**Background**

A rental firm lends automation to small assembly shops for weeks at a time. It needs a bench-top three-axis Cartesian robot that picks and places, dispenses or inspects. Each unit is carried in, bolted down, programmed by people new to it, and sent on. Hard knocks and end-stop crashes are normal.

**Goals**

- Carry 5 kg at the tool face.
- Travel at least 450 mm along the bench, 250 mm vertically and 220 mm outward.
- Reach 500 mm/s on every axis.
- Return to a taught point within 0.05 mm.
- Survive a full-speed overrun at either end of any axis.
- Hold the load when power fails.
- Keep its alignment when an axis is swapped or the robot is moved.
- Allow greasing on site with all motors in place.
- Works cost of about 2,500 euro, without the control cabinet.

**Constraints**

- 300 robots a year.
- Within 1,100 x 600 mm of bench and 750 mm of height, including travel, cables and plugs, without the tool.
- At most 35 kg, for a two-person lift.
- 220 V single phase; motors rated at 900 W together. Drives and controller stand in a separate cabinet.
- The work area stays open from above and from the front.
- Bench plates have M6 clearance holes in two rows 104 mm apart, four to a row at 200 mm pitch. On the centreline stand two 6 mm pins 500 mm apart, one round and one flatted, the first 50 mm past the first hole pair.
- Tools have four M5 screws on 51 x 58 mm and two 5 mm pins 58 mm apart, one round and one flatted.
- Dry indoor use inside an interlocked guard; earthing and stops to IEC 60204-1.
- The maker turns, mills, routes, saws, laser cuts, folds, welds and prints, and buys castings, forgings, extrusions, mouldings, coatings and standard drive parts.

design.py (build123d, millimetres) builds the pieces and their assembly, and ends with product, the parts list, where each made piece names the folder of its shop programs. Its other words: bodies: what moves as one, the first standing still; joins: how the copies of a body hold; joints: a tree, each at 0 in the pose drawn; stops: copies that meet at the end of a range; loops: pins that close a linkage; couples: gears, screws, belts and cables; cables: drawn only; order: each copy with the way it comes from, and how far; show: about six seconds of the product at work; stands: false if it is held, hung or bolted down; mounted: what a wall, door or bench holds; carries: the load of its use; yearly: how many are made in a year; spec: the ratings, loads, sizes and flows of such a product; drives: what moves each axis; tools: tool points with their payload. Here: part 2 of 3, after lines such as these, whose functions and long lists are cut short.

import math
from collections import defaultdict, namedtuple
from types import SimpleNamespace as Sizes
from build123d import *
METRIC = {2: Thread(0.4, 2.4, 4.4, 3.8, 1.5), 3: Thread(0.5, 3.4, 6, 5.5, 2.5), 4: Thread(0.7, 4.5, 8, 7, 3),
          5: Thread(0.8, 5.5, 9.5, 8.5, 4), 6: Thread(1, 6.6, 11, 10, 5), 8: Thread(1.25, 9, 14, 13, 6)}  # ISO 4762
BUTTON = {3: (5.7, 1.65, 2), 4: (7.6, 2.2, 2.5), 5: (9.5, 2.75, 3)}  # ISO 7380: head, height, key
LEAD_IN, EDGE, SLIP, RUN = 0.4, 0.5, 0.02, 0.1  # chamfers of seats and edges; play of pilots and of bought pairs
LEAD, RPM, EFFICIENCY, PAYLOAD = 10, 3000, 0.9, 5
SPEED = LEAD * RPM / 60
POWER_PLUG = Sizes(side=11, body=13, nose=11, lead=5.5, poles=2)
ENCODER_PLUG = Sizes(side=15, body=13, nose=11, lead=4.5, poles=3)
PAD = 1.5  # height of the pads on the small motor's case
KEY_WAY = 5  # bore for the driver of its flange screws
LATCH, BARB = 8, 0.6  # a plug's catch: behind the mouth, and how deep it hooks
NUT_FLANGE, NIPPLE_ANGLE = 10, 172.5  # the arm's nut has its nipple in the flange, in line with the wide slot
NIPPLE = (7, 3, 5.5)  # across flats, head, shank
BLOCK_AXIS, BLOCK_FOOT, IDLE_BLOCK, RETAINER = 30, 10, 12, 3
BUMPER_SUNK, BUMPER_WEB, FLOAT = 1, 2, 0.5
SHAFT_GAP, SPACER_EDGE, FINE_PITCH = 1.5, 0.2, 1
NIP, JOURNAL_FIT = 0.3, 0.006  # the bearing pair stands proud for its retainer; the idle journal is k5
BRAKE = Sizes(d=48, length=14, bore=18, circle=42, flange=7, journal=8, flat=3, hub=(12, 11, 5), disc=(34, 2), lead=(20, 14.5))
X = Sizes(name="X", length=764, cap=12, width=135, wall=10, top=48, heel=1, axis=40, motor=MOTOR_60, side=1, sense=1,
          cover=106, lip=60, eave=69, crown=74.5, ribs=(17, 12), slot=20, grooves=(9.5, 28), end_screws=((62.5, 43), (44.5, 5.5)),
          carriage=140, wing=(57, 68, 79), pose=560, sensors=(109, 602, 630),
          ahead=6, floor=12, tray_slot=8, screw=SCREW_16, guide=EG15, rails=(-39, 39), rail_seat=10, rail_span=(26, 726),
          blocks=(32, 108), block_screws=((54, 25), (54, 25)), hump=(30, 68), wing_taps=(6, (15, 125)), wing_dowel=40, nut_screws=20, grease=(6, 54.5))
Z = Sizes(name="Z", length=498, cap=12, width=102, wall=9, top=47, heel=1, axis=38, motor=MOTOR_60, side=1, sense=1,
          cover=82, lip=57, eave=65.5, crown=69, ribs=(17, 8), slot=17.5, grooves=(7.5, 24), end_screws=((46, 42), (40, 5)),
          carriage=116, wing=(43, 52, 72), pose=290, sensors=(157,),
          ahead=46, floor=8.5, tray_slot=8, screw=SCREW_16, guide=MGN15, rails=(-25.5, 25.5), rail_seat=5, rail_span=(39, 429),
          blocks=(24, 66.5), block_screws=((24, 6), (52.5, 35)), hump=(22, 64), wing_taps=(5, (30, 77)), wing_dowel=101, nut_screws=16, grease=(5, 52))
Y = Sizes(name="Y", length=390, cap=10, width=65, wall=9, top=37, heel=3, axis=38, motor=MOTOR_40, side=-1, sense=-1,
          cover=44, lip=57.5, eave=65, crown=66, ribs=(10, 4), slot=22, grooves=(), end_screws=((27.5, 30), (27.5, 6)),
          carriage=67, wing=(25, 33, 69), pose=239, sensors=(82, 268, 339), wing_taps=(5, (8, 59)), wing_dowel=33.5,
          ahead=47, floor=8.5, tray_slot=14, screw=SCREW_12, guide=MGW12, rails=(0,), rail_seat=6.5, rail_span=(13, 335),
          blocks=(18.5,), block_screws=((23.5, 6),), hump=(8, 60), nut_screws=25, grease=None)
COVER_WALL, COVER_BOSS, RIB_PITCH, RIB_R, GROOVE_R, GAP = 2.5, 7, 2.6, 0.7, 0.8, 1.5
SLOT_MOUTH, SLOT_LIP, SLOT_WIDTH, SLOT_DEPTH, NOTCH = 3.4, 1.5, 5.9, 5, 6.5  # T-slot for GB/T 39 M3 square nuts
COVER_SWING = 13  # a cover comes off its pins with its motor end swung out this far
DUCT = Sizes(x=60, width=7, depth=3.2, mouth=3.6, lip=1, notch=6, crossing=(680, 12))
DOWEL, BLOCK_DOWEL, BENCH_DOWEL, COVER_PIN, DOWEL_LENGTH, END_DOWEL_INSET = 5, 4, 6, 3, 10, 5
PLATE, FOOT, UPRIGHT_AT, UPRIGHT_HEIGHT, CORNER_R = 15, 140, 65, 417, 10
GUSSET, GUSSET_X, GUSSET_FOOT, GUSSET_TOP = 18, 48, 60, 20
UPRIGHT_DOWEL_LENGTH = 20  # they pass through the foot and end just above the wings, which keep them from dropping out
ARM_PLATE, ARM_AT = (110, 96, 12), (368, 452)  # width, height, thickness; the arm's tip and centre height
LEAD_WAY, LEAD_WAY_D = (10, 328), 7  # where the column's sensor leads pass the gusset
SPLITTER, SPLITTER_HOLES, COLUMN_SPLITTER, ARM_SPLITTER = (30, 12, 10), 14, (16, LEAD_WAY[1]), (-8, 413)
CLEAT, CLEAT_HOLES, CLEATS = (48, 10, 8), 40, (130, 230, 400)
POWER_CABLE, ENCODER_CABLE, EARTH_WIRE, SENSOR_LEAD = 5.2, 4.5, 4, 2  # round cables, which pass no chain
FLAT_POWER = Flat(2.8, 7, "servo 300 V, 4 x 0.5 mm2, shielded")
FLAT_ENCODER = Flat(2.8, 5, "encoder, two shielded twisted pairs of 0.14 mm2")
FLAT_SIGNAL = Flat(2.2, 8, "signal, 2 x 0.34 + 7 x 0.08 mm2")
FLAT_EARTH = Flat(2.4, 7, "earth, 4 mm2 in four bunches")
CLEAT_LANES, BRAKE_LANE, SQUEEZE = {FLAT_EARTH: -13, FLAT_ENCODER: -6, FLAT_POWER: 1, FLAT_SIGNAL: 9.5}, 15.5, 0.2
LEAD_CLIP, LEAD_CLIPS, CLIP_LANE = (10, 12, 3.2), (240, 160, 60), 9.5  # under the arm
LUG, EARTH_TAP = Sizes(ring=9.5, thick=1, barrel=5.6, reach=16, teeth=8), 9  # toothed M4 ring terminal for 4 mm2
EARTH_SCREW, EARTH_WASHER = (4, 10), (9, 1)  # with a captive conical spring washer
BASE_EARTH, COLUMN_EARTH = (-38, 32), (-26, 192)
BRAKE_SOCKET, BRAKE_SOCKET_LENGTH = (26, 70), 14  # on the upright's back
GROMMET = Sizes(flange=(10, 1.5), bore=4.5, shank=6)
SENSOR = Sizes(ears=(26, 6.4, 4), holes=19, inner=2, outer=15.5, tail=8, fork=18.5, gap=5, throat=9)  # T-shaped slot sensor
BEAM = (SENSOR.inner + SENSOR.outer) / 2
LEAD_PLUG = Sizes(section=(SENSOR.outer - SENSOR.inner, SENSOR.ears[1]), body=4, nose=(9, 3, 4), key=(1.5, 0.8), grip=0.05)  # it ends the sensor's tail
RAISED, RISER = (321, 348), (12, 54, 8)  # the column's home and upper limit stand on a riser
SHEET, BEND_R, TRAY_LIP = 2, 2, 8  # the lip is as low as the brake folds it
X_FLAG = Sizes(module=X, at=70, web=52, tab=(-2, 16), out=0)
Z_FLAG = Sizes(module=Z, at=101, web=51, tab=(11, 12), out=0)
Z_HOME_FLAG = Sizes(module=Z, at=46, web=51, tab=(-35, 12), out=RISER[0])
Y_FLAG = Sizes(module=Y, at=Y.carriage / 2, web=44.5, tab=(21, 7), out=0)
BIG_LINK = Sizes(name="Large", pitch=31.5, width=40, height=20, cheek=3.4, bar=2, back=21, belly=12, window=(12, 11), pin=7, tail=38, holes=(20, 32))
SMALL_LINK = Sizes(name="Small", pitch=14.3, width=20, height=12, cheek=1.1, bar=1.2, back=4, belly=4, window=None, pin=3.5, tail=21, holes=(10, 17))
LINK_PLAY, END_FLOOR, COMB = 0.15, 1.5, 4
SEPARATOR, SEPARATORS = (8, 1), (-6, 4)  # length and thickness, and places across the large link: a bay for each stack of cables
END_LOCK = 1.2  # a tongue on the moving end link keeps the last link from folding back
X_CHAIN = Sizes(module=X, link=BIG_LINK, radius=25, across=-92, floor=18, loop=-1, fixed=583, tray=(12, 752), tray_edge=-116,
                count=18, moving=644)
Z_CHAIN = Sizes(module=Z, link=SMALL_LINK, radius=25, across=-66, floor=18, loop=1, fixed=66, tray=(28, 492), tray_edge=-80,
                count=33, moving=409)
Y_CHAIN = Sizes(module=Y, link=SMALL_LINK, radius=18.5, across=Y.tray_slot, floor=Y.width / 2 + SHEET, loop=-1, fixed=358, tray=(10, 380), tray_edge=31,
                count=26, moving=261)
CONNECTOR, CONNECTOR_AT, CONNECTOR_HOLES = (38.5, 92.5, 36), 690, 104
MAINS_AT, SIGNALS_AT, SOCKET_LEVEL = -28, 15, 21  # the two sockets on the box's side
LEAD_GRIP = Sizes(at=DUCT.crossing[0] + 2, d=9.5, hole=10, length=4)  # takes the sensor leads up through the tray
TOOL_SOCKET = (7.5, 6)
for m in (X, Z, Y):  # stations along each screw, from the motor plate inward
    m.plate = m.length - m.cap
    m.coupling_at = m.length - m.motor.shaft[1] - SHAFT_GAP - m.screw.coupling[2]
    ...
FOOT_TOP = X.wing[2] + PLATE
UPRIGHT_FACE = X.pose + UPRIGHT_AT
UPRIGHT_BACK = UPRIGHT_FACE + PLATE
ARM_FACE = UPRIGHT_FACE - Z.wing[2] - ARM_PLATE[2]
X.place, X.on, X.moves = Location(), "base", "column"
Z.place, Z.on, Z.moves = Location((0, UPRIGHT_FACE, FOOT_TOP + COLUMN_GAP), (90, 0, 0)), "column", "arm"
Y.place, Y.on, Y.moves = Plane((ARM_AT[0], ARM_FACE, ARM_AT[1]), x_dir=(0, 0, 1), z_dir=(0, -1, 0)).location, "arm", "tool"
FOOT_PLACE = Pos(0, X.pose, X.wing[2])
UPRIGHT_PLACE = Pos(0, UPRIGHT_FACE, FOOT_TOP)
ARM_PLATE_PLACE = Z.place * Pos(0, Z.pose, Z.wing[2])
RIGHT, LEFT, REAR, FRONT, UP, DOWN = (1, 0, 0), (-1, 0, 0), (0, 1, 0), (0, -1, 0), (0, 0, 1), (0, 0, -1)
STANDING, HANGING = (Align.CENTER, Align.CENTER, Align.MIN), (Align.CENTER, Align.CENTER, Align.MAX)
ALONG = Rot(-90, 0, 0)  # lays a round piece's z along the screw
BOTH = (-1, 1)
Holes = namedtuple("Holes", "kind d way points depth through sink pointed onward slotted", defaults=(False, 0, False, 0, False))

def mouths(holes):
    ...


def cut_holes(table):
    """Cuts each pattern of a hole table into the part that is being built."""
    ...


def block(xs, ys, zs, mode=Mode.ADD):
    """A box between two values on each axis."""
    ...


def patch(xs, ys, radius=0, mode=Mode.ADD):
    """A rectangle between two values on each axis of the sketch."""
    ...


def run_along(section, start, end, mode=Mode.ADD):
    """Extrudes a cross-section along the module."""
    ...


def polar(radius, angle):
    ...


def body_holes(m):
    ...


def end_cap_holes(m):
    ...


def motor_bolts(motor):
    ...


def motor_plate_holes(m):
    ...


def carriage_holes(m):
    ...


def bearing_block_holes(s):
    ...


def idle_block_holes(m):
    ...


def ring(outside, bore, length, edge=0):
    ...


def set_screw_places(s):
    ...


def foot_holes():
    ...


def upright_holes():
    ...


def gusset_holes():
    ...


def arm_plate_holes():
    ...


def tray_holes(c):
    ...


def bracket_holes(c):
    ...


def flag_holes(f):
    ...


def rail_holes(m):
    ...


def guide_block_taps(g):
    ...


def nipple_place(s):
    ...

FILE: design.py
def make_grease_nipple(d):
    """Funnel type DIN 3405 A, for a pointed nozzle; it is low enough for the base's chain to roll past."""
    flats, head, shank = NIPPLE
    with BuildPart() as nipple:
        with BuildSketch():
            RegularPolygon(flats / 2, 6, major_radius=False)
        extrude(amount=head)
        Cylinder(d / 2, shank, align=HANGING)
        with Locations((0, 0, head)):
            CounterSinkHole(0.8, flats / 2 - 0.7, counter_sink_angle=120)
    return nipple.part


def make_bearing_ring(size, outer):
    bore, outside, width = size
    split = bore + (0.355 if outer else 0.32) * (outside - bore)
    return ring(outside, split, width, 0.3) if outer else ring(split, bore, width)


def make_circlip(s):
    """DIN 471."""
    groove, thick, lug = s.clip
    with BuildPart() as clip:
        with BuildSketch():
            Circle(groove * 0.7)
            reach = (groove + lug) / 2
            with Locations(*[polar(reach, 90 + side * math.degrees(math.asin((1.2 + lug / 2) / reach))) for side in BOTH]):
                Circle(lug / 2 - RUN)
                Circle(lug / 5, mode=Mode.SUBTRACT)
            Circle(groove / 2, mode=Mode.SUBTRACT)
            patch((-1, 1), (0, groove), mode=Mode.SUBTRACT)
        extrude(amount=thick)
    return clip.part


def brake_bolts():
    return [polar(BRAKE.circle / 2, angle) for angle in (30, 150, 270)]


def make_brake():
    """Magnet, springs and pressure plates along z; the mounting face is on top."""
    with BuildPart() as case:
        add(ring(BRAKE.d, BRAKE.bore, BRAKE.length, EDGE))
        with Locations((0, 0, 3)):
            Cylinder(BRAKE.disc[0] / 2 + 0.5, BRAKE.disc[1] + 2 * RUN, mode=Mode.SUBTRACT)
        with PolarLocations(BRAKE.circle / 2, len(brake_bolts()), 90):
            Cylinder(METRIC[3].clearance / 2, BRAKE.length, align=STANDING, mode=Mode.SUBTRACT)
            Box(METRIC[3].counterbore + 0.2, METRIC[3].counterbore, BRAKE.length - BRAKE.flange, align=STANDING, mode=Mode.SUBTRACT)
    return case.part


def make_brake_rotor():
    """The friction disc, which floats on the hub's square."""
    with BuildPart() as rotor:
        with BuildSketch(Plane.XY.offset(3)):
            Circle(BRAKE.disc[0] / 2)
            RectangleRounded(BRAKE.hub[0] + SLIP, BRAKE.hub[0] + SLIP, 1.5, mode=Mode.SUBTRACT)
        extrude(amount=BRAKE.disc[1] / 2, both=True)
    return rotor.part


def hub_screw_place():
    return Plane((BRAKE.hub[0] / 2, 0, BRAKE.hub[2]), z_dir=RIGHT).location


def make_brake_hub():
    """Its set screw bears on the flat of the ball screw's end."""
    square, length, _ = BRAKE.hub
    with BuildPart() as hub:
        with BuildSketch():
            RectangleRounded(square, square, 1.5)
        extrude(amount=length)
        chamfer(hub.faces().sort_by(Axis.Z)[0].edges(), LEAD_IN)
        with BuildSketch():
            Circle((BRAKE.journal + SLIP) / 2)
            patch((BRAKE.flat + SLIP / 2, BRAKE.journal), (-BRAKE.journal, BRAKE.journal), mode=Mode.SUBTRACT)
        extrude(amount=length, mode=Mode.SUBTRACT)
        with Locations(hub_screw_place()):
            Cylinder(1.5, square / 2, align=HANGING, mode=Mode.SUBTRACT)
    return hub.part


def clamp_seats(s):
    """Seats of a coupling's two clamp screws."""
    outside, length, hub = s.coupling
    return [(outside * 0.35, y, s.clamp[1] * 0.4) for y in (hub / 2, length - hub / 2)]


def make_coupling(m):
    """Short double-disc coupling along y, with a slit clamp in each hub; it takes 0.1 mm of offset between the shafts."""
    s, shaft = m.screw, m.motor.shaft[0]
    (outside, length, hub), (d, screw) = s.coupling, s.clamp
    with BuildPart() as coupling:
        for y, part in ((0, ring(outside, s.drive, hub, EDGE)), (hub, ring(outside - 3, shaft + 1, length - 2 * hub)),
                        (hub + 1.5, ring(outside, shaft + 1, length - 2 * hub - 3)), (length - hub, ring(outside, shaft, hub, EDGE))):
            with Locations(Pos(0, y, 0) * ALONG):
                add(part)
        for slit in ((0, hub), (length - hub, length)):
            block((0, outside), slit, (-0.4, 0.4), Mode.SUBTRACT)
        with Locations(*clamp_seats(s)):
            Cylinder(METRIC[d].counterbore / 2, outside, align=STANDING, mode=Mode.SUBTRACT)
            Cylinder(METRIC[d].clearance / 2, screw * 0.4, align=HANGING, mode=Mode.SUBTRACT)
            Cylinder(d / 2, outside, align=HANGING, mode=Mode.SUBTRACT)
    return coupling.part


# ================================================================ bought: motors and electrics
def plug_place(motor, lead):
    """Back of a lead's plug housing; z points away from the motor."""
    return Plane((*lead[1], motor.aside), x_dir=REAR, z_dir=RIGHT).location


def make_motor(motor):
    """Servo case with its two leads: flange face at y = 0, encoder toward +y, leads toward +x."""
    half, relief = motor.frame / 2, METRIC[motor.bolt[0]].head / 2 + 0.6
    with BuildSketch() as frame:
        Rectangle(motor.frame, motor.frame)
        chamfer(frame.vertices(), 2.5)
    with BuildSketch() as fluted:
        add(frame.sketch)
        for x, z in motor_bolts(motor):
            patch((x - math.copysign(relief, x), 2 * x), (z - math.copysign(relief, z), 2 * z), relief, Mode.SUBTRACT)
    with BuildSketch() as seam:
        Rectangle(motor.frame + 1, motor.frame + 1)
        Rectangle(motor.frame - 1, motor.frame - 1, mode=Mode.SUBTRACT)
    with BuildPart() as case:
        run_along(frame.sketch, 0, motor.flange)
        run_along(fluted.sketch, motor.flange, motor.length)
        if motor.flute < motor.seam:  # full corners, bored through for the driver
            run_along(frame.sketch, motor.flute, motor.seam)
            with Locations(*[Pos(x, motor.flute, z) * ALONG for x, z in motor_bolts(motor)]):
                Cylinder(KEY_WAY / 2, motor.seam - motor.flute, align=STANDING, mode=Mode.SUBTRACT)
        with Locations(Pos(0, motor.length, 0) * ALONG):  # crown of the encoder cover
            Cone(half - 6 + 4 * motor.length, half - 6, motor.length, align=HANGING, mode=Mode.INTERSECT)
        for y in (motor.flange + 1, motor.seam - 14, motor.seam):
            run_along(seam.sketch, y, y + 0.6, Mode.SUBTRACT)
        for face, start, end, width in motor.pads:
            block((-width / 2, width / 2), (start, end), (face * (half - 4), face * (half + PAD)))
        if motor.notch:
            width, length = motor.notch
            with Locations(*[(a * (half - 2 * relief), motor.seam + length / 2, b * half) for a in BOTH for b in BOTH]):
                Box(2 * width, length, 4, mode=Mode.SUBTRACT)
        with Locations(*[Pos(k * (half - 5), motor.length - 4, -k * (half - 2 * relief - 4)) * ALONG for k in BOTH]):
            Cylinder(2.5, 4.5, align=STANDING)  # heads of the cover screws
        for (start, end, width, height), corner in ((motor.terminal, 2), (motor.outlet, 6)):
            with BuildSketch(Plane.XY.offset(-width / 2)) as boss:
                patch((half - 3, half + height), (start, end))
                fillet(boss.vertices().group_by(Axis.X)[-1], corner)
            extrude(amount=width)
        start, end, width, height = motor.terminal
        for y in (start + 2.5, end - 2.5):  # the terminal cover's screws, in reliefs at its corners
            with Locations(*[Plane((half + height / 3, y, side * (width / 2 - 2.5)), z_dir=RIGHT) for side in BOTH]):
                Box(6, 6, height, align=STANDING, mode=Mode.SUBTRACT)
                Cylinder(2, 2, align=STANDING)
        for lead, plug in ((motor.power, POWER_PLUG), (motor.encoder, ENCODER_PLUG)):
            (x0, y0), (x1, y1) = lead
            with BuildLine(Plane.XY.offset(motor.aside), mode=Mode.PRIVATE) as way:
                knee = x0 if plug is POWER_PLUG else x0 + y0 - y1
                FilletPolyline((x0, y0 + 2) if plug is POWER_PLUG else (x0 - 3, y0 + 3), (knee, y1), (x1 + 1, y1), radius=9)
            with BuildSketch(Plane(way.wire() @ 0, z_dir=way.wire() % 0)):
                Circle(plug.lead / 2)
            sweep(path=way.wire())
            with Locations(plug_place(motor, lead)):
                Box(plug.side, plug.side, plug.body, align=STANDING)
                with Locations((0, 0, -9)):
                    Cylinder(plug.lead / 2 + 0.5, 6, align=STANDING)  # shrink sleeve
                with Locations((0, 0, plug.body)):
                    Box(plug.side - 3, plug.side - 3, 7, align=HANGING, mode=Mode.SUBTRACT)
                    block((plug.side / 2, plug.side / 2 + BARB + RUN), (-2, 2), (-LATCH, 1.5 - LATCH))  # catch
        with Locations(ALONG):
            Cylinder((motor.pilot - SLIP) / 2, 3, align=HANGING)
        chamfer(case.edges().sort_by(Axis.Y)[0], EDGE)
        cut_holes({"bolts": Holes("clear", motor.bolt[0], REAR, [(x, motor.flange, z) for x, z in motor_bolts(motor)], motor.flange, True)})
        with Locations(Pos(0, -3, 0) * ALONG):
            Cylinder((motor.shaft[0] + RUN) / 2, motor.seam + 3, align=STANDING, mode=Mode.SUBTRACT)
        for d, start, end in rotor_drums(motor):
            with Locations(Pos(0, start - RUN, 0) * ALONG):
                Cylinder(d / 2 + 0.5, end - start + 2 * RUN, align=STANDING, mode=Mode.SUBTRACT)
    return case.part


def rotor_drums(motor):
    """Magnet drum and encoder disc: diameter, from, to."""
    return (motor.rotor, motor.flange + 5, motor.seam - 18), (motor.rotor, motor.seam, motor.seam + 6)


def make_rotor(motor):
    d, out = motor.shaft
    with BuildPart() as rotor:
        for drum, start, end in ((d, -out, motor.seam), *rotor_drums(motor)):
            with Locations((0, 0, start)):
                Cylinder(drum / 2, end - start, align=STANDING)
        chamfer(rotor.edges().sort_by(Axis.Z)[0], EDGE)
    return rotor.part


def make_plug(plug):
    side = plug.side - 2
    with BuildPart() as part:
        Box(side, side, plug.nose, align=STANDING)
        Box(plug.side - 3 - RUN, plug.side - 3 - RUN, 6, align=HANGING)
        tip, arm, back = (plug.side / 2 + out for out in (RUN, BARB + 2 * RUN, 2))
        with BuildSketch(Plane.XZ):
            Polygon((0, 1), (arm, 1), (arm, -LATCH - RUN), (tip, -LATCH - RUN), (arm, -LATCH - 2), (back, -LATCH - 2), (back, 4), (0, 4), align=None)
        extrude(amount=2, both=True)
        with Locations((0, 0, plug.nose)), GridLocations(side / plug.poles, side / plug.poles, plug.poles, plug.poles):
            Box(3, 3, 2, align=HANGING, mode=Mode.SUBTRACT)
    return part.part


def plug_nose(mode):
    """The keyed nose of a lead plug, or its slightly narrower socket, standing on z = 0."""
    width, thick, length = LEAD_PLUG.nose
    Box(width + LEAD_PLUG.grip * (mode is Mode.ADD), thick, length, align=STANDING, mode=mode)
    with Locations((width / 4, thick / 2)):
        Box(LEAD_PLUG.key[0], 2 * LEAD_PLUG.key[1], length, align=STANDING, mode=mode)


def make_lead_plug():
    with BuildPart() as plug:
        Box(*LEAD_PLUG.section, LEAD_PLUG.body, align=HANGING)
        chamfer(plug.faces().sort_by(Axis.Z)[0].edges(), EDGE)
        plug_nose(Mode.ADD)
    return plug.part


def make_brake_socket():
    with BuildPart() as socket:
        Box(*LEAD_PLUG.section, BRAKE_SOCKET_LENGTH, align=STANDING)
        plug_nose(Mode.SUBTRACT)
    return socket.part


SENSOR_SOCKET = Pos(BEAM, 0, LEAD_PLUG.body - SENSOR.tail)


def make_slot_sensor():
    s = SENSOR
    with BuildPart() as sensor:
        with BuildSketch(Plane.YZ):
            SlotOverall(*s.ears[:2])
            with GridLocations(s.holes, 0, 2, 1):
                Circle(1.6, mode=Mode.SUBTRACT)
        extrude(amount=s.ears[2])
        with BuildSketch(Plane.XZ):
            patch((s.inner, s.outer), (LEAD_PLUG.body - s.tail, s.fork), 0.8)
            patch((BEAM - s.gap / 2, BEAM + s.gap / 2), (s.fork - s.throat, s.fork), mode=Mode.SUBTRACT)
        extrude(amount=s.ears[1] / 2, both=True)
        with Locations(SENSOR_SOCKET):
            plug_nose(Mode.SUBTRACT)
    return sensor.part


def make_splitter():
    with BuildPart() as splitter:
        with BuildSketch():
            RectangleRounded(*SPLITTER[:2], 2)
            with GridLocations(SPLITTER_HOLES, 0, 2, 1):
                Circle(METRIC[3].clearance / 2, mode=Mode.SUBTRACT)
        extrude(amount=SPLITTER[2])
    return splitter.part


def make_cable_cleat():
    with BuildPart() as cleat:
        with BuildSketch():
            RectangleRounded(*CLEAT[:2], 2)
            with GridLocations(CLEAT_HOLES, 0, 2, 1):
                Circle(METRIC[3].clearance / 2, mode=Mode.SUBTRACT)
        extrude(amount=CLEAT[2])
        with BuildSketch(Plane.XZ):
            for cable, x in CLEAT_LANES.items():
                with Locations((x, 0)):
                    RectangleRounded(cable.wide, 2 * (cable.thick - SQUEEZE), cable.thick / 2)
            with Locations((BRAKE_LANE, 0)):
                SlotOverall(2 * (SENSOR_LEAD - SQUEEZE), SENSOR_LEAD, rotation=90)
        extrude(amount=CLEAT[1], both=True, mode=Mode.SUBTRACT)
    return cleat.part


def make_lead_clip():
    with BuildPart() as clip:
        Box(*LEAD_CLIP, align=HANGING)
        Box(LEAD_CLIP[0], 3.3 * SENSOR_LEAD, SENSOR_LEAD - SQUEEZE, align=HANGING, mode=Mode.SUBTRACT)
    return clip.part


def make_grommet():
    with BuildPart() as grommet:
        Cylinder(GROMMET.flange[0] / 2, GROMMET.flange[1], align=STANDING)
        Cylinder(LEAD_WAY_D / 2 + SQUEEZE, GROMMET.shank, align=HANGING)
        chamfer(grommet.edges().sort_by(Axis.Z)[0], EDGE)
        Hole(GROMMET.bore / 2)
    return grommet.part


def make_earth_lug():
    """Crimped ring terminal whose teeth bite into its seat, so that it can't turn; its wire leaves toward +x."""
    with BuildPart() as lug:
        with BuildSketch():
            Circle(LUG.ring / 2)
            with PolarLocations(LUG.ring / 2, LUG.teeth):
                Rectangle(2, 1, mode=Mode.SUBTRACT)
            patch((0, LUG.reach - 3), (-1.5, 1.5))
            Circle(4.3 / 2, mode=Mode.SUBTRACT)
        extrude(amount=LUG.thick)
        with BuildSketch(Plane.YZ.offset(LUG.reach)), Locations((0, LUG.barrel / 2 + RUN)):
            Circle(LUG.barrel / 2)
            Circle(EARTH_WIRE / 2, mode=Mode.SUBTRACT)
        extrude(amount=-LUG.reach / 2)
    return lug.part


def make_earth_screw():
    """Cap screw with its captive conical spring washer, drawn pressed flat."""
    (d, length), (outside, thick) = EARTH_SCREW, EARTH_WASHER
    with BuildPart() as screw:
        with Locations((0, 0, thick)):
            add(make_cap_screw(d, length))
        Cylinder(outside / 2, thick, align=STANDING)
    return screw.part


def make_base_connector():
    """Flanged die-cast box with a partition: a screw-locked round socket for the motors, and a D-sub with jack screws for all low voltage."""
    width, length, height = CONNECTOR
    with BuildPart() as connector:
        with BuildSketch():
            RectangleRounded(12, CONNECTOR_HOLES + 10, 3)
            with GridLocations(0, CONNECTOR_HOLES, 1, 2):
                Circle(METRIC[3].clearance / 2, mode=Mode.SUBTRACT)
        extrude(amount=END_FLOOR)
        with BuildSketch():
            RectangleRounded(width, length, 3)
        extrude(amount=height)
        with Locations((0, LEAD_GRIP.at - CONNECTOR_AT)):
            Cylinder(LEAD_GRIP.d / 2, LEAD_GRIP.length, align=HANGING)
        mains, signals = (Plane((-width / 2, y, SOCKET_LEVEL), x_dir=REAR, z_dir=LEFT) for y in (MAINS_AT, SIGNALS_AT))
        with BuildSketch(mains):
            Circle(12.5)
        with BuildSketch(signals):
            RectangleRounded(53, 12.5, 1)
        extrude(amount=1.5)
        with BuildSketch(mains):
            Circle(10)
            Circle(8.5, mode=Mode.SUBTRACT)
            patch((-1, 1), (7.5, 9))  # key
            Circle(0.75)  # earth, which makes first
            with PolarLocations(6, 9, 30):
                Circle(0.5)
        extrude(amount=12)
        with BuildSketch(signals):
            Trapezoid(41, 9, 80)
            Trapezoid(39.6, 8, 80, mode=Mode.SUBTRACT)
            for row, count in ((-2, 15), (0, 15), (2, 14)):
                with Locations((0, row)), GridLocations(2.3, 0, count, 1):
                    Rectangle(0.8, 0.8)
            with GridLocations(47, 0, 2, 1):
                RegularPolygon(2.7, 6)
                Circle(1.4, mode=Mode.SUBTRACT)
        extrude(amount=7)
    return connector.part


def make_tool_socket():
    with BuildPart() as socket:
        Box(TOOL_SOCKET[0], 2 * link_levels(SMALL_LINK)[0], TOOL_SOCKET[1], align=STANDING)
        Hole(METRIC[3].clearance / 2)
        with Locations((0, 0, TOOL_SOCKET[1])), GridLocations(3, 10, 2, 2):
            Box(2, 2, 4, align=HANGING, mode=Mode.SUBTRACT)
    return socket.part


# ================================================================ bought: drag chains
def link_levels(k):
    """Faces of the inner and the outer cheek, from the chain's middle outward."""
    outer = k.width / 2
    return outer - 2 * k.cheek - LINK_PLAY, outer - k.cheek - LINK_PLAY, outer - k.cheek, outer


def cheeks(sketch, start, end):
    run_along(sketch, start, end)
    run_along(sketch, -end, -start)


def pin_end(k, reach):
    """Inner cheeks with their pins at the origin."""
    inside, inner, _, outside = link_levels(k)
    with BuildSketch(mode=Mode.PRIVATE) as cheek:
        Circle(k.height / 2)
        patch((0, reach), (-k.height / 2, k.height / 2))
    with BuildSketch(mode=Mode.PRIVATE) as pin:
        Circle(k.pin / 2)
    cheeks(cheek.sketch, inside, inner)
    cheeks(pin.sketch, inner, outside - 0.2)


def eye_end(k, at, reach):
    """Outer cheeks with their eyes at x = at."""
    with BuildSketch(mode=Mode.PRIVATE) as cheek:
        patch((at - reach, at), (-k.height / 2, k.height / 2))
        with Locations((at, 0)):
            Circle(k.height / 2)
            Circle((k.pin + 2 * RUN) / 2, mode=Mode.SUBTRACT)
    cheeks(cheek.sketch, *link_levels(k)[2:])


def make_chain_link(k):
    """A link along x that bends toward +z."""
    inside, inner, _, outside = link_levels(k)
    half, clear, middle = k.height / 2, k.height / 2 + 0.3, k.pitch / 2
    with BuildPart() as link:
        pin_end(k, k.pitch - clear)
        eye_end(k, k.pitch, k.pitch - clear)
        for side in BOTH:
            block((clear, k.pitch - clear), (side * inside, side * outside), (-half, half))
        block((middle - k.back / 2, middle + k.back / 2), (LINK_PLAY - inside, inside - LINK_PLAY), (-half, k.bar - half))
        for level in ((-half, k.bar - half), (half - k.bar, half)):
            block((middle - k.belly / 2, middle + k.belly / 2), (-inner, inner), level)
        if k is BIG_LINK:
            with Locations(*[(middle, y) for y in SEPARATORS]):
                Box(*SEPARATOR, k.height - 2 * k.bar)
        if k.window:
            with Locations((middle, 0, -half)):
                Box(*k.window, k.bar * 0.7, align=STANDING, mode=Mode.SUBTRACT)
    return link.part

def make_end_link(k, moving):
    """The fixed end has eyes and its tail toward -x; the moving end has pins, its tail toward +x, its floor inside the loop and a tongue outside."""
    inside, inner, _, outside = link_levels(k)
    half, clear, way = k.height / 2, k.height / 2 + 0.3, 1 if moving else -1
    with BuildSketch() as taper:
        Polygon(*[(way * x, way * z) for x, z in ((clear, -half), (clear + 3, -half), (k.tail, 0), (k.tail, half), (clear, half))], align=None)
    with BuildPart() as link:
        pin_end(k, clear) if moving else eye_end(k, 0, clear)
        cheeks(taper.sketch, inside, outside)
        block((way * clear, way * k.tail), (-inside, inside), (way * half, way * (half - END_FLOOR)))
        if moving:
            block((-k.pitch * 0.7, clear), (-outside, outside), (-half - RUN - END_LOCK, -half - RUN))
            block((0, clear), (-inner, inner), (-half - RUN, -half))
        for y in (-2 * inside / 3, 0, 2 * inside / 3):  # strain relief comb
            block((way * k.tail, way * (k.tail + COMB)), (y - inside / 5, y + inside / 5), (way * half, way * (half - END_FLOOR)))
        with Locations(*[(way * x, 0, 0) for x in k.holes]):
            Cylinder(METRIC[3].clearance / 2, k.height, mode=Mode.SUBTRACT)
    return link.part


def chain_frame(c):
    """At the fixed pin: x toward the loop, z toward the moving run."""
    level = c.floor + c.link.height / 2
    origin, up = ((level, c.fixed, c.across), RIGHT) if c.module is Y else ((c.across, c.fixed, level), UP)
    return c.module.place * Plane(origin, x_dir=(0, c.loop, 0), z_dir=up).location


def chain_lie(c, travel=0):
    """Pins and link angles with the axis at travel: two straight runs and a half circle that rolls between them."""
    pitch, arc = c.link.pitch, math.pi * c.radius
    goal = c.loop * (c.moving + c.module.sense * travel - c.fixed)

    def on_path(run):
        turn = min(max(run - bend, 0), arc) / c.radius
        return min(run, bend) + c.radius * math.sin(turn) - max(run - bend - arc, 0), c.radius * (1 - math.cos(turn))

    bend, miss = (c.count * pitch - arc + goal) / 2, 1
    while abs(miss) > 1e-4:
        run, pins = 0, [(0, 0)]
        for _ in range(c.count):
            while abs(short := pitch - math.dist(pins[-1], on_path(run))) > 1e-6:
                run += short
            pins.append(on_path(run))
        miss = goal - pins[-1][0]
        bend += miss / 2
    return pins, [math.degrees(math.atan2(b[1] - a[1], b[0] - a[0])) for a, b in zip(pins, pins[1:])]


def chain_bends(c, travel=0):
    angles = chain_lie(c, travel)[1]
    return [b - a for a, b in zip([0, *angles], angles)]


def link_places(c):
    pins, angles = chain_lie(c)
    return [chain_frame(c) * Pos(x, 0, z) * Rot(0, -angle, 0) for (x, z), angle in zip(pins, [*angles, 180])]


# ================================================================ bought: fasteners
def shank_and_socket(part, d, length, top, key, depth):
    Cylinder(d / 2, length, align=HANGING)
    chamfer(part.edges().sort_by(Axis.Z)[0], min(0.12 * d, 0.6))
    with BuildSketch(Plane.XY.offset(top), mode=Mode.PRIVATE) as socket:
        RegularPolygon(key / 2, 6, major_radius=False)
    extrude(socket.sketch, amount=-depth, mode=Mode.SUBTRACT)


def make_cap_screw(d, length):
    with BuildPart() as screw:
        Cylinder(METRIC[d].head / 2, d, align=STANDING)
        chamfer(screw.edges().sort_by(Axis.Z)[-1], 0.1 * d)
        shank_and_socket(screw, d, length, d, METRIC[d].key, 0.55 * d)
    return screw.part


def make_button_screw(d, length):
    head, height, key = BUTTON[d]
    with BuildPart() as screw:
        with BuildSketch(Plane.XZ):
            with BuildLine():
                Polyline((0.62 * key, height), (0, height), (0, 0), (head / 2, 0), (head / 2, 0.15 * height))
                RadiusArc((0.62 * key, height), (head / 2, 0.15 * height), 0.6 * head)
            make_face()
        revolve(axis=Axis.Z)
        shank_and_socket(screw, d, length, height, key, 0.6 * height)
    return screw.part


def make_set_screw(length):
    with BuildPart() as screw:
        shank_and_socket(screw, 3, length, 0, 1.5, 1.2)
    return screw.part


def make_dowel(d, length=DOWEL_LENGTH):
    with BuildPart() as pin:
        Cylinder(d / 2, length, align=STANDING)
        chamfer(pin.edges().filter_by(GeomType.CIRCLE), d / 10)
    return pin.part


def make_slot_nut():
    """GB/T 39 M3."""
    with BuildPart() as nut:
        Box(5.5, 5.5, 2.4, align=HANGING)
        Hole(1.5)
    return nut.part


def make_clinch_nut():
    with BuildPart() as nut:
        Cylinder(3.15, 1.5, align=STANDING)
        Cylinder(2.1, 0.9, align=HANGING)
        Hole(1.5)
    return nut.part


# ================================================================ where each copy goes, in the order of assembly
# The earth screws are locked by their spring washers; the others get medium threadlocker, which is not listed as a join
PLACES, BODIES, PIECES = defaultdict(list), defaultdict(list), {}
JOINS, JOINTS, STOPS, LOOPS, COUPLES, DRIVES = [], [], [], [], [], []
EXTRUDED, MILLED, FOLDED = ("aluminium 6063-T6", "aluminium"), ("aluminium 6061-T6", "aluminium"), ("stainless steel 304", "stainless steel")
TURNED, CUT, RUBBER = ("steel C45", "blackened steel"), ("mild steel S235", "blackened steel"), ("rubber NBR", "black rubber")
STEEL, BLACK = {"material": "steel", "finish": "steel"}, {"material": "PA6-GF30", "finish": "#262626 plastic"}


def made(name, stuff):
    PIECES[name] = {"folder": name.lower().replace(" ", "_"), "material": stuff[0], "finish": stuff[1]}
    return name


def bought(name, article, **facts):
    PIECES[name] = {"bought": article, **facts}
    return name


def thread(d, start, end, male=False, pitch=None):
    return {"male": male, "d": d, "pitch": pitch or METRIC[d].pitch, "from": start, "to": end}


def cap(d, length): return bought(f"Cap screw M{d}x{length}", f"ISO4762 M{d}x{length}", finish="zinc steel")
def button(d, length): return bought(f"Button screw M{d}x{length}", f"ISO7380 M{d}x{length}", finish="zinc steel")
def set_screw(length): return bought(f"Set screw M3x{length}", f"ISO4026 M3x{length}")
def lead_plug(): return bought("Lead plug", "keyed friction-lock plug 4-pole 24 V 1 A", **BLACK)
def point(frame, at): return [round(v, 4) for v in (frame * Pos(*at)).position]
def heading(frame, way): return [round(b - a, 4) for a, b in zip(point(frame, (0, 0, 0)), point(frame, way))]


class Bench:
    """A run of assembly steps; places and ways are given in its frame."""

    def __init__(self, frame, steps=None):
        self.frame, self.steps = frame, [] if steps is None else steps

    def at(self, place):
        return Bench(self.frame * place, self.steps)

    def copy(self, piece, body, place=Location()):
        PLACES[piece].append(self.frame * place)
        BODIES[body].append(f"{piece}-{len(PLACES[piece])}")
        return BODIES[body][-1]

    def step(self, copies, way, travel):
        self.steps.append({"put": copies, "from": heading(self.frame, way), "travel": travel})
        return copies

    def put(self, piece, body, way, travel=40, place=Location()):
        return self.step([self.copy(piece, body, place)], way, travel)[0]

    def fill(self, piece, body, holes, lift=0, travel=60):
        """One screw or pin for each hole of a pattern, on the counterbore's floor or lift above the face."""
        return self.step([self.copy(piece, body, at * Pos(0, 0, lift - holes.sink)) for at in mouths(holes)], holes.way, travel)

    def dowel(self, host, body, holes, sunk=DOWEL_LENGTH / 2, length=DOWEL_LENGTH):
        piece = bought(f"Dowel {holes.d}x{length}", f"ISO2338 {holes.d}x{length}")
        # m6 pins are only tapped into their H7 holes; the floor or face opposite keeps them in
        JOINS.extend([pin, host, "press"] for pin in self.fill(piece, body, holes, -sunk, sunk + 15))

    def mount(self, name, group, way, travel):
        self.steps.append({"group": name, "steps": group.steps})
        self.step([f"@{name}"], way, travel)

    def clinched(self, name, body, table, way, travel):
        """A sheet piece whose clinch nuts are pressed in first."""
        group = Bench(self.frame)
        sheet = group.put(made(name, FOLDED), body, UP)
        piece = bought("Clinch nut", "CLINCH M3", material="stainless steel A286, hardened", finish="stainless steel")  # type SP, for stainless sheet
        for holes in (h for h in table.values() if h.kind == "drill"):
            nuts = [group.copy(piece, body, at * Pos(0, 0, -SHEET) * Rot(180, 0, 0)) for at in mouths(holes)]
            JOINS.extend([nut, sheet, "press"] for nut in group.step(nuts, [-v for v in holes.way], 5))
        self.mount(name.lower(), group, way, travel)


def on_axis(m, y):
    return Pos(0, y, m.axis) * ALONG


def fit_bearing(bench, m, number, article, y, way, **facts):
    rings = [bench.copy(bought(f"Bearing {number} {part} ring", article, **facts), body, on_axis(m, y))
             for part, body in (("inner", f"{m.name} screw"), ("outer", m.on))]
    return bench.step(rings, way, 30)


def fit_guides(bench, m):
    """Body, rails, guide blocks, fixed support and carriage; gives the two copies that meet at the motor end."""
    n, s, g, holes = m.name, m.screw, m.guide, body_holes(m)
    body = bench.put(made(f"{n} body", EXTRUDED), m.on, UP)
    length = m.rail_span[1] - m.rail_span[0]
    article = f"linear guide {g.name}, rail {length} long"
    for x in m.rails:
        seat = bench.at(Pos(x, 0, m.rail_seat))
        seat.put(bought(f"{n} rail", article, grams=round(g.grams_mm * length), **STEEL), m.on, UP, 60)
        seat.fill(cap(*g.screw), m.on, rail_holes(m)["screws"])
        taps = [thread(g.tap[0], p, (*p[:2], p[2] - g.tap[1])) for p in guide_block_taps(g)]
        for y in reversed(m.blocks):  # their grease ports face the carriage's ends
            place = Pos(0, m.pose + y, 0) * Rot(0, 0, 180 * (y > m.blocks[0]))
            seat.put(bought(f"{n} guide block", article, grams=g.grams, threads=taps, **STEEL), m.moves, FRONT, m.length, place)

    bench.dowel(body, m.on, holes["block dowels"])
    support, origin = Bench(m.place), Pos(0, m.block_at, m.axis)
    housing = support.put(made(f"Bearing block {s.d}", MILLED), m.on, UP, place=origin)
    pair = "sealed angular contact ball bearing {}, {} x {} x {}, matched face to face (DF), light preload".format(s.fixed, *s.bearing)
    for k in range(2):
        fit_bearing(support, m, s.fixed, pair, m.bearings_at + k * s.bearing[2], REAR, **STEEL)
    support.put(made(f"Retainer {s.d}", CUT), m.on, REAR, 30, on_axis(m, m.retainer_at))
    support.at(origin).fill(cap(3, 8), m.on, bearing_block_holes(s)["retainer screws"], RETAINER + NIP)
    bumper = support.put(made(f"Bumper {s.d}", RUBBER), m.on, FRONT, 20, on_axis(m, m.block_at - m.proud))
    JOINS.append([bumper, housing, "glue"])
    bench.mount(f"{n} fixed support", support, UP, 70)
    bench.fill(cap(s.block_screw, 12), m.on, holes["block screws"])

    slide = bench.at(Pos(0, m.pose, 0))
    carriage = slide.put(made(f"{n} carriage", EXTRUDED), m.moves, UP, 70)
    for row, (_, length) in zip(("inner", "outer"), m.block_screws):
        slide.fill(cap(g.tap[0], length), m.moves, carriage_holes(m)[f"{row} block screws"])
    return carriage, bumper


def fit_screw(bench, m):
    """Ball screw with its nut, spacers and locknut."""
    n, s, spins = m.name, m.screw, f"{m.name} screw"
    article = f"rolled ball screw {s.d} x {LEAD} C7 with flanged nut{', grease hole in its body' * bool(m.grease)}, ends machined to length within 0.1, for {m.length} mm module"
    spacer, journal = made(f"Spacer {s.d}", TURNED), s.bearing[0]
    bench.put(spacer, spins, FRONT, m.length, on_axis(m, m.bearings_at - s.spacer))
    fine = thread(journal, (0, 0, m.locknut_at + s.locknut[2]), (0, 0, m.locknut_at - 2), True, FINE_PITCH)
    if m.grease:
        size, port, at = m.grease[0], [], Pos(0, m.pose, 0) * mouths(carriage_holes(m)["grease"])[0]
    else:
        size, port, at = 6, [thread(6, point(nipple_place(s), (0, 0, 0)), point(nipple_place(s), (0, 0, -7)))], on_axis(m, m.pose) * nipple_place(s)
    screw, nut = bench.step([bench.copy(bought(f"{n} ball screw", article, threads=[fine], **STEEL), spins, on_axis(m, 0)),
                             bench.copy(bought(f"{n} ball nut", article, threads=port, **STEEL), m.moves, on_axis(m, m.pose))], FRONT, m.length)
    bench.at(Pos(0, m.pose, 0)).fill(button(s.nut_screw, m.nut_screws), m.moves, carriage_holes(m)["nut screws"], NUT_FLANGE, 30)
    nipple = bought("Grease nipple" if size == 6 else "Small grease nipple", f"funnel grease nipple DIN 3405 A M{size}", material="brass", finish="brass",
                    threads=[thread(size, (0, 0, 0), (0, 0, -NIPPLE[2]), True)])
    bench.at(at).put(nipple, m.moves, UP, 8)
    bench.put(spacer, spins, REAR, 60, on_axis(m, m.retainer_at))
    lock, piece = bench.at(on_axis(m, m.locknut_at)), made(f"Locknut {s.d}", TURNED)
    PIECES[piece]["threads"] = [thread(journal, (0, 0, 0), (0, 0, s.locknut[2]), pitch=FINE_PITCH)]
    lock.put(piece, spins, UP, 60)
    length = (s.locknut[0] - journal) // 2
    for at in set_screw_places(s):
        lock.at(at).put(set_screw(length), spins, UP, 10)
    return screw, nut


def fit_idle_bearing(bench, m, screw):
    s = m.screw
    inner, outer = fit_bearing(bench, m, s.idle, f"BEARING {s.idle}", m.idle_at, FRONT)
    piece = bought(f"Circlip {s.idle_bearing[0]}", f"circlip DIN 471 {s.idle_bearing[0]} x {s.clip[1]}", material="spring steel", finish="blackened steel", flexible=True)
    clip = bench.put(piece, f"{m.name} screw", FRONT, 20, on_axis(m, m.idle_at - s.clip[1]))
    JOINS.extend([[inner, screw, "press"], [clip, screw, "snap"]])


def fit_brake(bench, m):
    article, at = f"spring-applied holding brake 24 V 7 W, 0.6 N m, {BRAKE.d} x {BRAKE.length}", on_axis(m, m.cap + m.legs - BRAKE.length)
    hub, (square, length, _) = hub_screw_place(), BRAKE.hub
    tap = thread(3, point(hub, (0, 0, 0)), point(hub, (0, 0, BRAKE.flat - square / 2)))
    shoulder = bench.at(on_axis(m, m.idle_at - m.screw.clip[1] - 1 - length))
    shoulder.put(bought("Brake hub", f"brake hub, square {square}, bore {BRAKE.journal} with flat", threads=[tap], **STEEL), f"{m.name} screw", DOWN, 20)
    shoulder.at(hub).put(set_screw(square // 2 - BRAKE.flat), f"{m.name} screw", UP, 10)
    bench.step([bench.copy(bought("Brake", article, **STEEL), m.on, at), bench.copy(bought("Brake rotor", article, **STEEL), f"{m.name} screw", at)], FRONT, 30)
    bench.at(Pos(0, m.cap, m.axis)).fill(cap(3, 12), m.on, idle_block_holes(m)["brake screws"], BRAKE.flange)


def fit_idle_bumper(bench, m, host):
    bumper = bench.put(made(f"Bumper {m.screw.d}", RUBBER), m.on, REAR, 20, on_axis(m, m.idle_face - BUMPER_SUNK))
    JOINS.append([bumper, host, "glue"])
    STOPS.append({"joint": m.name, "at": -m.sense * m.back, "between": [f"{m.name} ball nut-1", bumper]})


def motor_place(m):
    return Pos(0, m.length, m.axis) * Rot(0, 0 if m.side > 0 else 180, 0)


def fit_motor(bench, m, screw, article, grams):
    """Coupling, motor plate, motor and its plugs; gives case and rotor.

    Dowels centre the plate, and with it the motor, on the screw. A key reaches the coupling through the slot beside the cover.
    """
    n, s, spins, holes = m.name, m.screw, f"{m.name} screw", motor_plate_holes(m)
    taps = [thread(s.clamp[0], (x, y, -0.4), (x, y, z - s.clamp[1] - 1.5)) for x, y, z in clamp_seats(s)]
    hub = bench.at(Pos(0, m.coupling_at, m.axis))
    coupling = hub.put(bought(f"Coupling {s.d}", f"clamping double-disc coupling {s.coupling[0]} x {s.coupling[1]}, bores {s.drive} and {m.motor.shaft[0]}",
                              material="aluminium", finish="aluminium", threads=taps), spins, REAR, 50)
    bench.dowel(f"{n} body-1", m.on, body_holes(m)["plate dowels"])
    plate = bench.at(Pos(0, m.plate, 0))
    plate.put(made(f"{n} motor plate", MILLED), m.on, REAR)
    plate.fill(cap(4, 16), m.on, holes["screws"])
    case, rotor = bench.step([bench.copy(bought(f"{n} motor", article, grams=grams[0], material="aluminium", finish="#262626 paint"), m.on, motor_place(m)),
                              bench.copy(bought(f"{n} motor rotor", article, grams=grams[1], **STEEL), spins, on_axis(m, m.length))], REAR, 50)
    for at, (x, z) in zip(mouths(holes["motor screws"]), motor_bolts(m.motor)):  # laid into the flutes from the corners
        bolt = plate.copy(cap(*m.motor.bolt), m.on, at * Pos(0, 0, m.motor.flange))
        bench.steps.append({"put": [bolt], "path": [heading(m.place, (0, m.motor.bolt[1] + 2, 0)), heading(m.place, (x, 0, z))]})
    hub.step([hub.copy(cap(*s.clamp), spins, Pos(*seat)) for seat in clamp_seats(s)], UP, 40)
    JOINS.extend([[coupling, screw, "clamp"], [coupling, rotor, "clamp"]])
    for name, rating, lead, plug in (("Power plug", "keyed motor plug 250 V 9 A", m.motor.power, POWER_PLUG),
                                     ("Encoder plug", "keyed encoder plug 9-pole", m.motor.encoder, ENCODER_PLUG)):
        mouth = bench.at(motor_place(m) * plug_place(m.motor, lead) * Pos(0, 0, plug.body))
        JOINS.append([mouth.put(bought(name, rating, **BLACK), m.on, UP, 15), case, "snap"])
    return case, rotor


def sensor_places(m):
    """Each sensor's place, and how far it stands off the wall."""
    stations = [(y, 0) for y in m.sensors] + [(y, RISER[0]) for y in RAISED if m is Z]
    return [(Pos(m.side * (m.width / 2 + out), y, m.slot) * Rot(0, 0, 90 - 90 * m.side), out) for y, out in stations]


def fit_sides(bench, m, c, flags):
    """Slot nuts, sensors, flags, chain tray and chain bracket."""
    n, trays = m.name, tray_holes(c)
    ears = Holes("clear", 3, RIGHT, [(0, k * SENSOR.holes / 2, 0) for k in BOTH], SENSOR.ears[2])
    nuts = [at * mouth * Pos(0, 0, -out - SLOT_LIP) for at, out in sensor_places(m) for mouth in mouths(ears)]
    nuts += [mouth * Pos(0, 0, -SHEET - SLOT_LIP) for h in trays.values() if h.kind == "clear" for mouth in mouths(h)]
    nut = bought("Slot nut", "square nut GB/T 39 M3", threads=[thread(3, (0, 0, 0), (0, 0, -2.4))], **STEEL)
    bench.step([bench.copy(nut, m.on, at) for at in nuts], FRONT, m.length)
    if m is Z:
        bench.put(made("Sensor riser", MILLED), m.on, RIGHT, 20, Pos(m.width / 2, sum(RAISED) / 2, m.slot))
    for at, out in sensor_places(m):
        sensor = bench.at(at).put(bought("Slot sensor", "photoelectric slot sensor 24 V 35 mA, T-shaped, 5 mm gap, with socket", grams=6, **BLACK), m.on, RIGHT, 30)
        bench.at(at).fill(button(3, 8 + out), m.on, ears, SENSOR.ears[2], 30)
        JOINS.append([bench.at(at).put(lead_plug(), m.on, DOWN, 6, SENSOR_SOCKET), sensor, "press"])
    slide = bench.at(Pos(0, m.pose, 0))
    for name, f in flags.items():
        slide.put(made(name, FOLDED), m.moves, UP)
        slide.fill(button(3, 6), m.moves, flag_holes(f)["screws"], travel=15)
    if m is Y:
        bench.put(made("Y tray", FOLDED), m.on, RIGHT)
    else:
        bench.clinched(f"{n} tray", m.on, trays, LEFT, 30)
    bench.fill(button(3, 6), m.on, trays["screws"])
    slide.clinched(f"{n} chain bracket", m.moves, bracket_holes(c), (-m.side, 0, 0), 30)
    slide.fill(button(3, 6), m.moves, bracket_holes(c)["screws"], travel=15)


def fit_end_cap(bench, m):
    end = Bench(m.place)
    plate = end.put(made(f"{m.name} end cap", MILLED), m.on, UP)
    end.dowel(plate, m.on, end_cap_holes(m)["cover pins"])
    if m is Y:
        fit_idle_bumper(end, m, plate)
        bench.dowel("Y body-1", m.on, body_holes(m)["cap dowels"])
    bench.mount(f"{m.name} idle end", end, FRONT, 30)
    bench.fill(cap(4, 16), m.on, end_cap_holes(m)["screws"])


def fit_cover(bench, m):
    """The cover is hooked on its pins, swung down and screwed; so it comes off for greasing the rails while both end plates stay on."""
    slope, pins = COVER_SWING / (m.plate - m.cap), DOWEL_LENGTH / 2
    swing = {"at": point(m.place, (0, m.cap + pins / 2, m.lip + COVER_BOSS / 2)), "axis": heading(m.place, RIGHT), "angle": round(math.degrees(slope), 1)}
    bench.steps.append({"put": [bench.copy(made(f"{m.name} cover", EXTRUDED), m.on)], "turn": swing,
                        "path": [heading(m.place, (0, pins + 1, (pins + 1) * slope)), heading(m.place, (0, 0, 40))]})
    bench.at(Pos(0, m.plate, 0)).fill(cap(3, 16), m.on, motor_plate_holes(m)["cover screws"], travel=m.motor.length + 20)


def build_module(m, c, flags, motor, grams):
    """One module without its cover, and its joint, stops and drive."""
    bench, n, way = Bench(m.place), m.name, heading(m.place, (0, m.sense, 0))
    STOPS.append({"joint": n, "at": m.sense * m.ahead, "between": fit_guides(bench, m)})
    screw, nut = fit_screw(bench, m)
    if m is not Y:
        support = Bench(m.place)
        fit_idle_bumper(support, m, support.put(made("Brake block" if m is Z else "Idle block", MILLED), m.on, UP, place=Pos(0, m.cap, m.axis)))
        bench.mount(f"{n} idle support", support, FRONT, 30)
        bench.fill(cap(4, 12), m.on, body_holes(m)["idle screws"])
    fit_idle_bearing(bench, m, screw)
    if m is Z:
        fit_brake(bench, m)
    pair = fit_motor(bench, m, screw, motor, grams)
    fit_sides(bench, m, c, flags)
    fit_end_cap(bench, m)
    JOINTS.append({"name": n, "type": "slide", "on": m.on, "moves": m.moves, "at": point(m.place, (0, m.pose + m.carriage / 2, m.seat)),
                   "axis": way, "range": sorted((-m.sense * m.back, m.sense * m.ahead))})
    JOINTS.append({"name": f"{n} screw", "type": "hinge", "on": m.on, "moves": f"{n} screw", "at": point(m.place, (0, m.bearings_at, m.axis)), "axis": way})
    COUPLES.append({"follows": f"{n} screw", "drive": n, "ratio": -360 / LEAD, "between": [screw, nut], "unit": True})
    thrust = 2000 * math.pi * EFFICIENCY / LEAD  # N for each N m
    DRIVES.append({"joint": n, "by": pair, "rated": int(thrust * m.motor.rated), "peak": int(thrust * m.motor.peak), "speed": SPEED, "brake": m is Z})
    return bench


def fit_chain(bench, c):
    """End links, and the links between them, each snapped on a hinge of its own."""
    m, k, places, bends = c.module, c.link, link_places(c), chain_bends(c)
    article, module = f"drag chain {k.width} x {k.height}, pitch {k.pitch}", bench.at(m.place)
    radii = ", ".join(f"R{other.radius} on {other.module.name}" for other in (X_CHAIN, Z_CHAIN, Y_CHAIN) if other.link is k)
    link = f"link of {article}, {radii}{', with two separators' * (k is BIG_LINK)}"
    axis, limit = heading(places[0], FRONT), math.degrees(2 * math.asin(k.pitch / 2 / c.radius))
    bench.at(chain_frame(c)).put(bought(f"{k.name} fixed end link", f"fixed end of {article}, with strain relief", **BLACK), m.on, UP, 8)
    module.fill(button(3, 8 if m is Y else 6), m.on, tray_holes(c)["anchor"], END_FLOOR, 15)
    bench.at(places[-1]).put(bought(f"{k.name} moving end link", f"locking moving end of {article}, with strain relief", **BLACK), m.moves, DOWN, 30)
    for hole in k.holes:
        floor, under = bench.at(places[-1] * Pos(hole, 0, k.height / 2 - END_FLOOR) * Rot(180, 0, 0)), 0
        if m is Y and hole == k.holes[-1]:
            floor.put(bought("Tool socket", "keyed socket 4-pole 24 V 2 A", **BLACK), m.moves, UP, 20)
            under = TOOL_SOCKET[1]
        floor.put(button(3, 6 + under), m.moves, UP, 20, Pos(0, 0, under))
    before = m.on
    for i, (at, bend) in enumerate(zip(places, bends), 1):
        name = f"{m.name} chain {i}"
        bench.steps.append({"put": [bench.copy(bought(f"{k.name} chain link", link, **BLACK), name, at)], "in_place": "opened"})
        JOINTS.append({"name": name, "type": "hinge", "on": before, "moves": name, "at": point(at, (0, 0, 0)), "axis": axis,
                       "range": [round(-bend, 3), round(limit - bend, 3)], "limp": True})
        before = name
    LOOPS.append({"between": [before, m.moves], "at": point(places[-1], (0, 0, 0)), "axis": axis})


def earth_places():
    """The ring terminals of base and column; their seats are masked in anodising."""
    return {"base": Plane((BASE_EARTH[0], X.length, BASE_EARTH[1]), x_dir=LEFT, z_dir=REAR).location,
            "column": Plane((COLUMN_EARTH[0], UPRIGHT_BACK, FOOT_TOP + COLUMN_EARTH[1]), x_dir=DOWN, z_dir=REAR).location}


BRAKE_SOCKET_PLACE = Pos(BRAKE_SOCKET[0], UPRIGHT_BACK + LEAD_PLUG.section[1] / 2, FOOT_TOP + BRAKE_SOCKET[1])


def fit_wiring(bench):
    """Earth terminals, the brake's plug (its contacts are clipped in once the lead is through the upright), grommets and lead clips."""
    (d, length), washer = EARTH_SCREW, EARTH_WASHER[1]
    screw = bought("Earth screw", f"socket cap screw M{d} x {length} with captive conical spring washer DIN 6908", material="steel", finish="zinc steel",
                   threads=[thread(d, (0, 0, 0), (0, 0, washer - length), True)])
    for body, at in earth_places().items():
        bench.at(at).put(bought("Earth lug", "toothed earth ring terminal M4 for 4 mm2", material="copper", finish="zinc steel"), body, UP, 6)
        bench.at(at).put(screw, body, UP, 12, Pos(0, 0, LUG.thick))
    socket = bench.put(bought("Brake socket", "keyed in-line socket 4-pole 24 V 1 A, self-adhesive", **BLACK), "column", REAR, 10, BRAKE_SOCKET_PLACE)
    JOINS.extend([[socket, "Upright-1", "glue"], [bench.put(lead_plug(), "column", DOWN, 6, BRAKE_SOCKET_PLACE), socket, "press"]])
    grommet = bought("Grommet", f"push-in cable grommet for a {LEAD_WAY_D} mm hole", material=RUBBER[0], finish=RUBBER[1])
    for host, body, frame, holes in (("Upright-1", "column", UPRIGHT_PLACE, upright_holes()["brake lead"]),
                                     ("Gusset-2", "column", UPRIGHT_PLACE * Pos(GUSSET_X, PLATE, 0), gusset_holes()["lead way"])):
        JOINS.append([*bench.at(frame).fill(grommet, body, holes, travel=10), host, "press"])
    for x in LEAD_CLIPS:
        clip = bench.put(bought("Lead clip", "self-adhesive cable clip", **BLACK), "arm", DOWN, 10, Pos(x, ARM_FACE - CLIP_LANE, ARM_AT[1] - Y.width / 2))
        JOINS.append([clip, "Y body-1", "glue"])


def build_robot():
    robot, servo = Bench(Location()), "AC servo motor 220 V {} W, {} frame, 3000 rpm, with 17-bit encoder"
    base = build_module(X, X_CHAIN, {"X flag": X_FLAG}, servo.format(400, 60), (950, 250))
    fit_cover(base, X)
    robot.steps += base.steps

    bracket = Bench(Location())
    foot, upright = bracket.at(FOOT_PLACE), bracket.at(UPRIGHT_PLACE)
    host = upright.put(made("Upright", MILLED), "column", UP)
    upright.dowel(host, "column", upright_holes()["column dowels"])
    upright.dowel(host, "column", upright_holes()["foot dowels"], UPRIGHT_DOWEL_LENGTH - PLATE + 1, UPRIGHT_DOWEL_LENGTH)
    foot.put(made("Foot", MILLED), "column", DOWN)
    foot.fill(cap(8, 20), "column", foot_holes()["upright screws"])
    for side in BOTH:
        upright.put(made("Gusset", MILLED), "column", REAR, 80, Pos(side * GUSSET_X, PLATE, 0))
    foot.fill(cap(6, 16), "column", foot_holes()["gusset screws"])
    upright.fill(cap(5, 16), "column", upright_holes()["gusset screws"])
    robot.at(Pos(0, X.pose, 0)).dowel("X carriage-1", "column", carriage_holes(X)["wing dowels"])
    robot.mount("bracket", bracket, UP, 30)
    robot.at(FOOT_PLACE).fill(cap(6, 16), "column", foot_holes()["wing screws"])

    column = build_module(Z, Z_CHAIN, {"Z flag": Z_FLAG, "Z home flag": Z_HOME_FLAG}, servo.format(400, 60), (950, 250))
    fit_cover(column, Z)
    robot.mount("column module", column, FRONT, 100)
    robot.at(UPRIGHT_PLACE).fill(cap(5, 16), "column", upright_holes()["column screws"])

    robot.at(Z.place * Pos(0, Z.pose, 0)).dowel("Z carriage-1", "arm", carriage_holes(Z)["wing dowels"])
    plate = robot.at(ARM_PLATE_PLACE)
    plate.dowel(plate.put(made("Arm plate", MILLED), "arm", UP), "arm", arm_plate_holes()["arm dowels"], DOWEL_LENGTH / 2 + 1)
    plate.fill(cap(5, 16), "arm", arm_plate_holes()["wing screws"])
    splitter = bought("Splitter", "sensor splitter 24 V, 4 ways, moulded onto the harness", **BLACK)
    robot.put(splitter, "arm", FRONT, 20, Pos(ARM_SPLITTER[0], ARM_FACE, ARM_SPLITTER[1]) * Rot(90, 0, 0))
    plate.fill(cap(3, 16), "arm", arm_plate_holes()["splitter screws"], SPLITTER[2])
    robot.mount("arm module", build_module(Y, Y_CHAIN, {"Y flag": Y_FLAG}, servo.format(100, 40), (400, 90)), FRONT, 40)
    robot.at(Y.place).fill(cap(5, 12), "arm", body_holes(Y)["mounting"], travel=80)
    fit_cover(robot.at(Y.place), Y)

    back = robot.at(UPRIGHT_PLACE)
    back.put(splitter, "column", REAR, 20, Plane((COLUMN_SPLITTER[0], PLATE, COLUMN_SPLITTER[1]), x_dir=UP, z_dir=REAR).location)
    back.fill(cap(3, 16), "column", upright_holes()["splitter screws"], SPLITTER[2])
    back.step([back.copy(bought("Cable cleat", "cable clamp, saddle for four flat cables and a lead", **BLACK), "column", Pos(0, PLATE, z) * ALONG) for z in CLEATS], REAR, 20)
    back.fill(cap(3, 16), "column", upright_holes()["cleat screws"], CLEAT[2])
    article = "connector box with partition, earth terminal and cable grips: screw-locked socket 9-pole and earth 400 V 5 A, D-sub 44-pole 24 V 3 A"
    connector = bought("Base connector", article, grams=160, material="aluminium", finish="dark grey paint")
    box = robot.copy(connector, "base", Pos(X_CHAIN.across, CONNECTOR_AT, X_CHAIN.floor))
    robot.steps.append({"put": [box], "path": [[0, 0, LEAD_GRIP.length + 1], [0, CONNECTOR_HOLES + 30, 0]]})
    robot.fill(button(3, 6), "base", tray_holes(X_CHAIN)["connector"], END_FLOOR, 15)
    fit_wiring(robot)
    for chain in (X_CHAIN, Z_CHAIN, Y_CHAIN):
        fit_chain(robot, chain)
    return robot.steps


ORDER = build_robot()


# ================================================================ harness
# Each cable is tied to the combs at both ends of its chain; the ties are left out
BUNDLE, LEAD_BEND, LEAD_PITCH = 1.2, 3 * SENSOR_LEAD, 2.2
# Lanes count across a link and layers toward the inside of its bend, both from its middle.
# The base's chain has three stacks, the arm's cables outermost; the signal cables keep the power and encoder cables apart.
WIDE_LANES = {FLAT_ENCODER: -9.8, FLAT_SIGNAL: -1, FLAT_POWER: 8.8, FLAT_EARTH: 8.8}
ARM_LAYER, COLUMN_LAYER, EARTH_LAYER, ONTO_COMB, TOOL_LAYER = -5.7, -2.8, 0, 7, -1.5
# Lane and layer in the column's chain: power and encoder cable lie on the signal cable, with the earth core on the encoder's side.
NARROW_LANES = {FLAT_ENCODER: (4.7, 1), FLAT_SIGNAL: (0.8, -1.7), FLAT_POWER: (-3.7, 1)}


def way(body, *stations):
    return [[body, list(at), list(toward)] for at, toward in stations]


def through_chain(c, lane, layer, drop=0):
    """In the moving end link the cable comes down by drop, to its comb or socket."""
    *links, end = link_places(c)
    frames = [(c.module.on, chain_frame(c), -c.link.tail), *[(f"{c.module.name} chain {i}", at, c.link.pitch / 2) for i, at in enumerate(links, 1)],
              (c.module.moves, end * Pos(0, 0, drop), c.link.tail - (TOOL_SOCKET[0] if c.module is Y else 0))]
    return [[body, point(at, (x, lane, layer)), heading(at, RIGHT)] for body, at, x in frames]


def plug_entry(m, plug):
    """Where the harness enters a motor's plug, from behind."""
    lead = m.motor.power if plug is POWER_PLUG else m.motor.encoder
    x, y, z = point(m.place * motor_place(m) * plug_place(m.motor, lead), (0, 0, plug.body + 7.5))
    return x, y + plug.side / 2 - 1, z


def sensor_tails(m):
    return [point(m.place * at, (BEAM, 0, -SENSOR.tail)) for at, _ in sensor_places(m)]


def from_connector(cable, layer):
    """From the base connector through the X chain."""
    links = through_chain(X_CHAIN, WIDE_LANES[cable], layer, ONTO_COMB)
    x, _, z = links[0][1]
    return way("base", ((x, CONNECTOR_AT - CONNECTOR[1] / 2, z), FRONT)) + links


def to_earth(body):
    at = earth_places()[body]
    return way(body, (point(at, (LUG.reach, 0, LUG.barrel / 2 + RUN)), heading(at, LEFT)))


def through_cleats(cable, last=1):
    lane, thick = (CLEAT_LANES[cable], cable.thick) if cable in CLEAT_LANES else (BRAKE_LANE, cable)
    return way("column", *[((lane, UPRIGHT_BACK + thick / 2, FOOT_TOP + up), UP) for up in (CLEATS[0] - 12, CLEATS[last] + 12)])


def behind_the_column(cable, rise, layer=COLUMN_LAYER):
    """Round the left gusset toward the back of the upright, each cable at a height of its own."""
    run, lane = from_connector(cable, layer), CLEAT_LANES[cable]
    x, y, z = run[-1][1]
    return run + way("column", ((-GUSSET_X - 4, y + 46 + lane, z + rise), (1, 0, 0.4)), ((1.2 * lane - 2, y + 6, z + 68), (0.2, -0.7, 0.7)))


def to_the_arm(cable):
    """Back over the foot, under the column's tray and through the Z chain."""
    run, links = from_connector(cable, ARM_LAYER), through_chain(Z_CHAIN, *NARROW_LANES[cable])
    (x, y, z), (rise_x, rise_y, _), layer = run[-1][1], links[0][1], NARROW_LANES[cable][1]
    return run + way("column", ((x, y + 20, z + 20), UP), ((x, y, z + 40), FRONT), ((rise_x - 13, UPRIGHT_FACE, FOOT_TOP + 8 - 2.5 * layer), (0.45, -1, 0)),
                     ((rise_x, rise_y, FOOT_TOP + 35), UP)) + links

def base_cables():
    back, inner = CONNECTOR_AT + CONNECTOR[1] / 2, X_CHAIN.across + 13
    (_, (_, turn, level), _), bend = to_earth("base")[0], 3.2 * EARTH_WIRE
    cables = [(EARTH_WIRE, way("base", ((inner, back, level), REAR), ((inner, turn - bend, level), REAR), ((inner + bend, turn, level), RIGHT)) + to_earth("base"))]
    for k, (d, plug) in enumerate(((POWER_CABLE, POWER_PLUG), (ENCODER_CABLE, ENCODER_PLUG))):
        x, y, z = plug_entry(X, plug)
        lane, behind = X_CHAIN.across - 2 - 8 * k, y + 72
        cables.append((d, way("base", ((lane, back, 34), REAR), ((lane, behind - 50, 22), (0, 1, -0.3)), ((lane + 50, behind, 4), RIGHT),
                              ((x - 70, behind, 4), RIGHT), ((x - 14, y + 28, z - 12), (0.6, -0.75, 0.35)), ((x, y, z), FRONT))))
    level, grip = (DUCT.lip + DUCT.depth) / 2, X_CHAIN.floor - LEAD_GRIP.length
    for (x, y, z), k in zip(sensor_tails(X), (-1, 0, 1)):
        lane, crossing = DUCT.x + k * LEAD_PITCH, LEAD_GRIP.at + k * LEAD_PITCH
        cables.append((SENSOR_LEAD, way("base", ((x, y, z), DOWN), ((x, y, level + LEAD_BEND), DOWN), ((x - LEAD_BEND, y, level), LEFT), ((lane + LEAD_BEND, y, level), LEFT),
                                        ((lane, y + LEAD_BEND, level), REAR), ((lane, crossing - LEAD_BEND, level), REAR), ((lane - LEAD_BEND, crossing, level), LEFT),
                                        ((X_CHAIN.across + grip - level, crossing, level), LEFT), ((X_CHAIN.across, crossing, grip), UP))))
    return cables
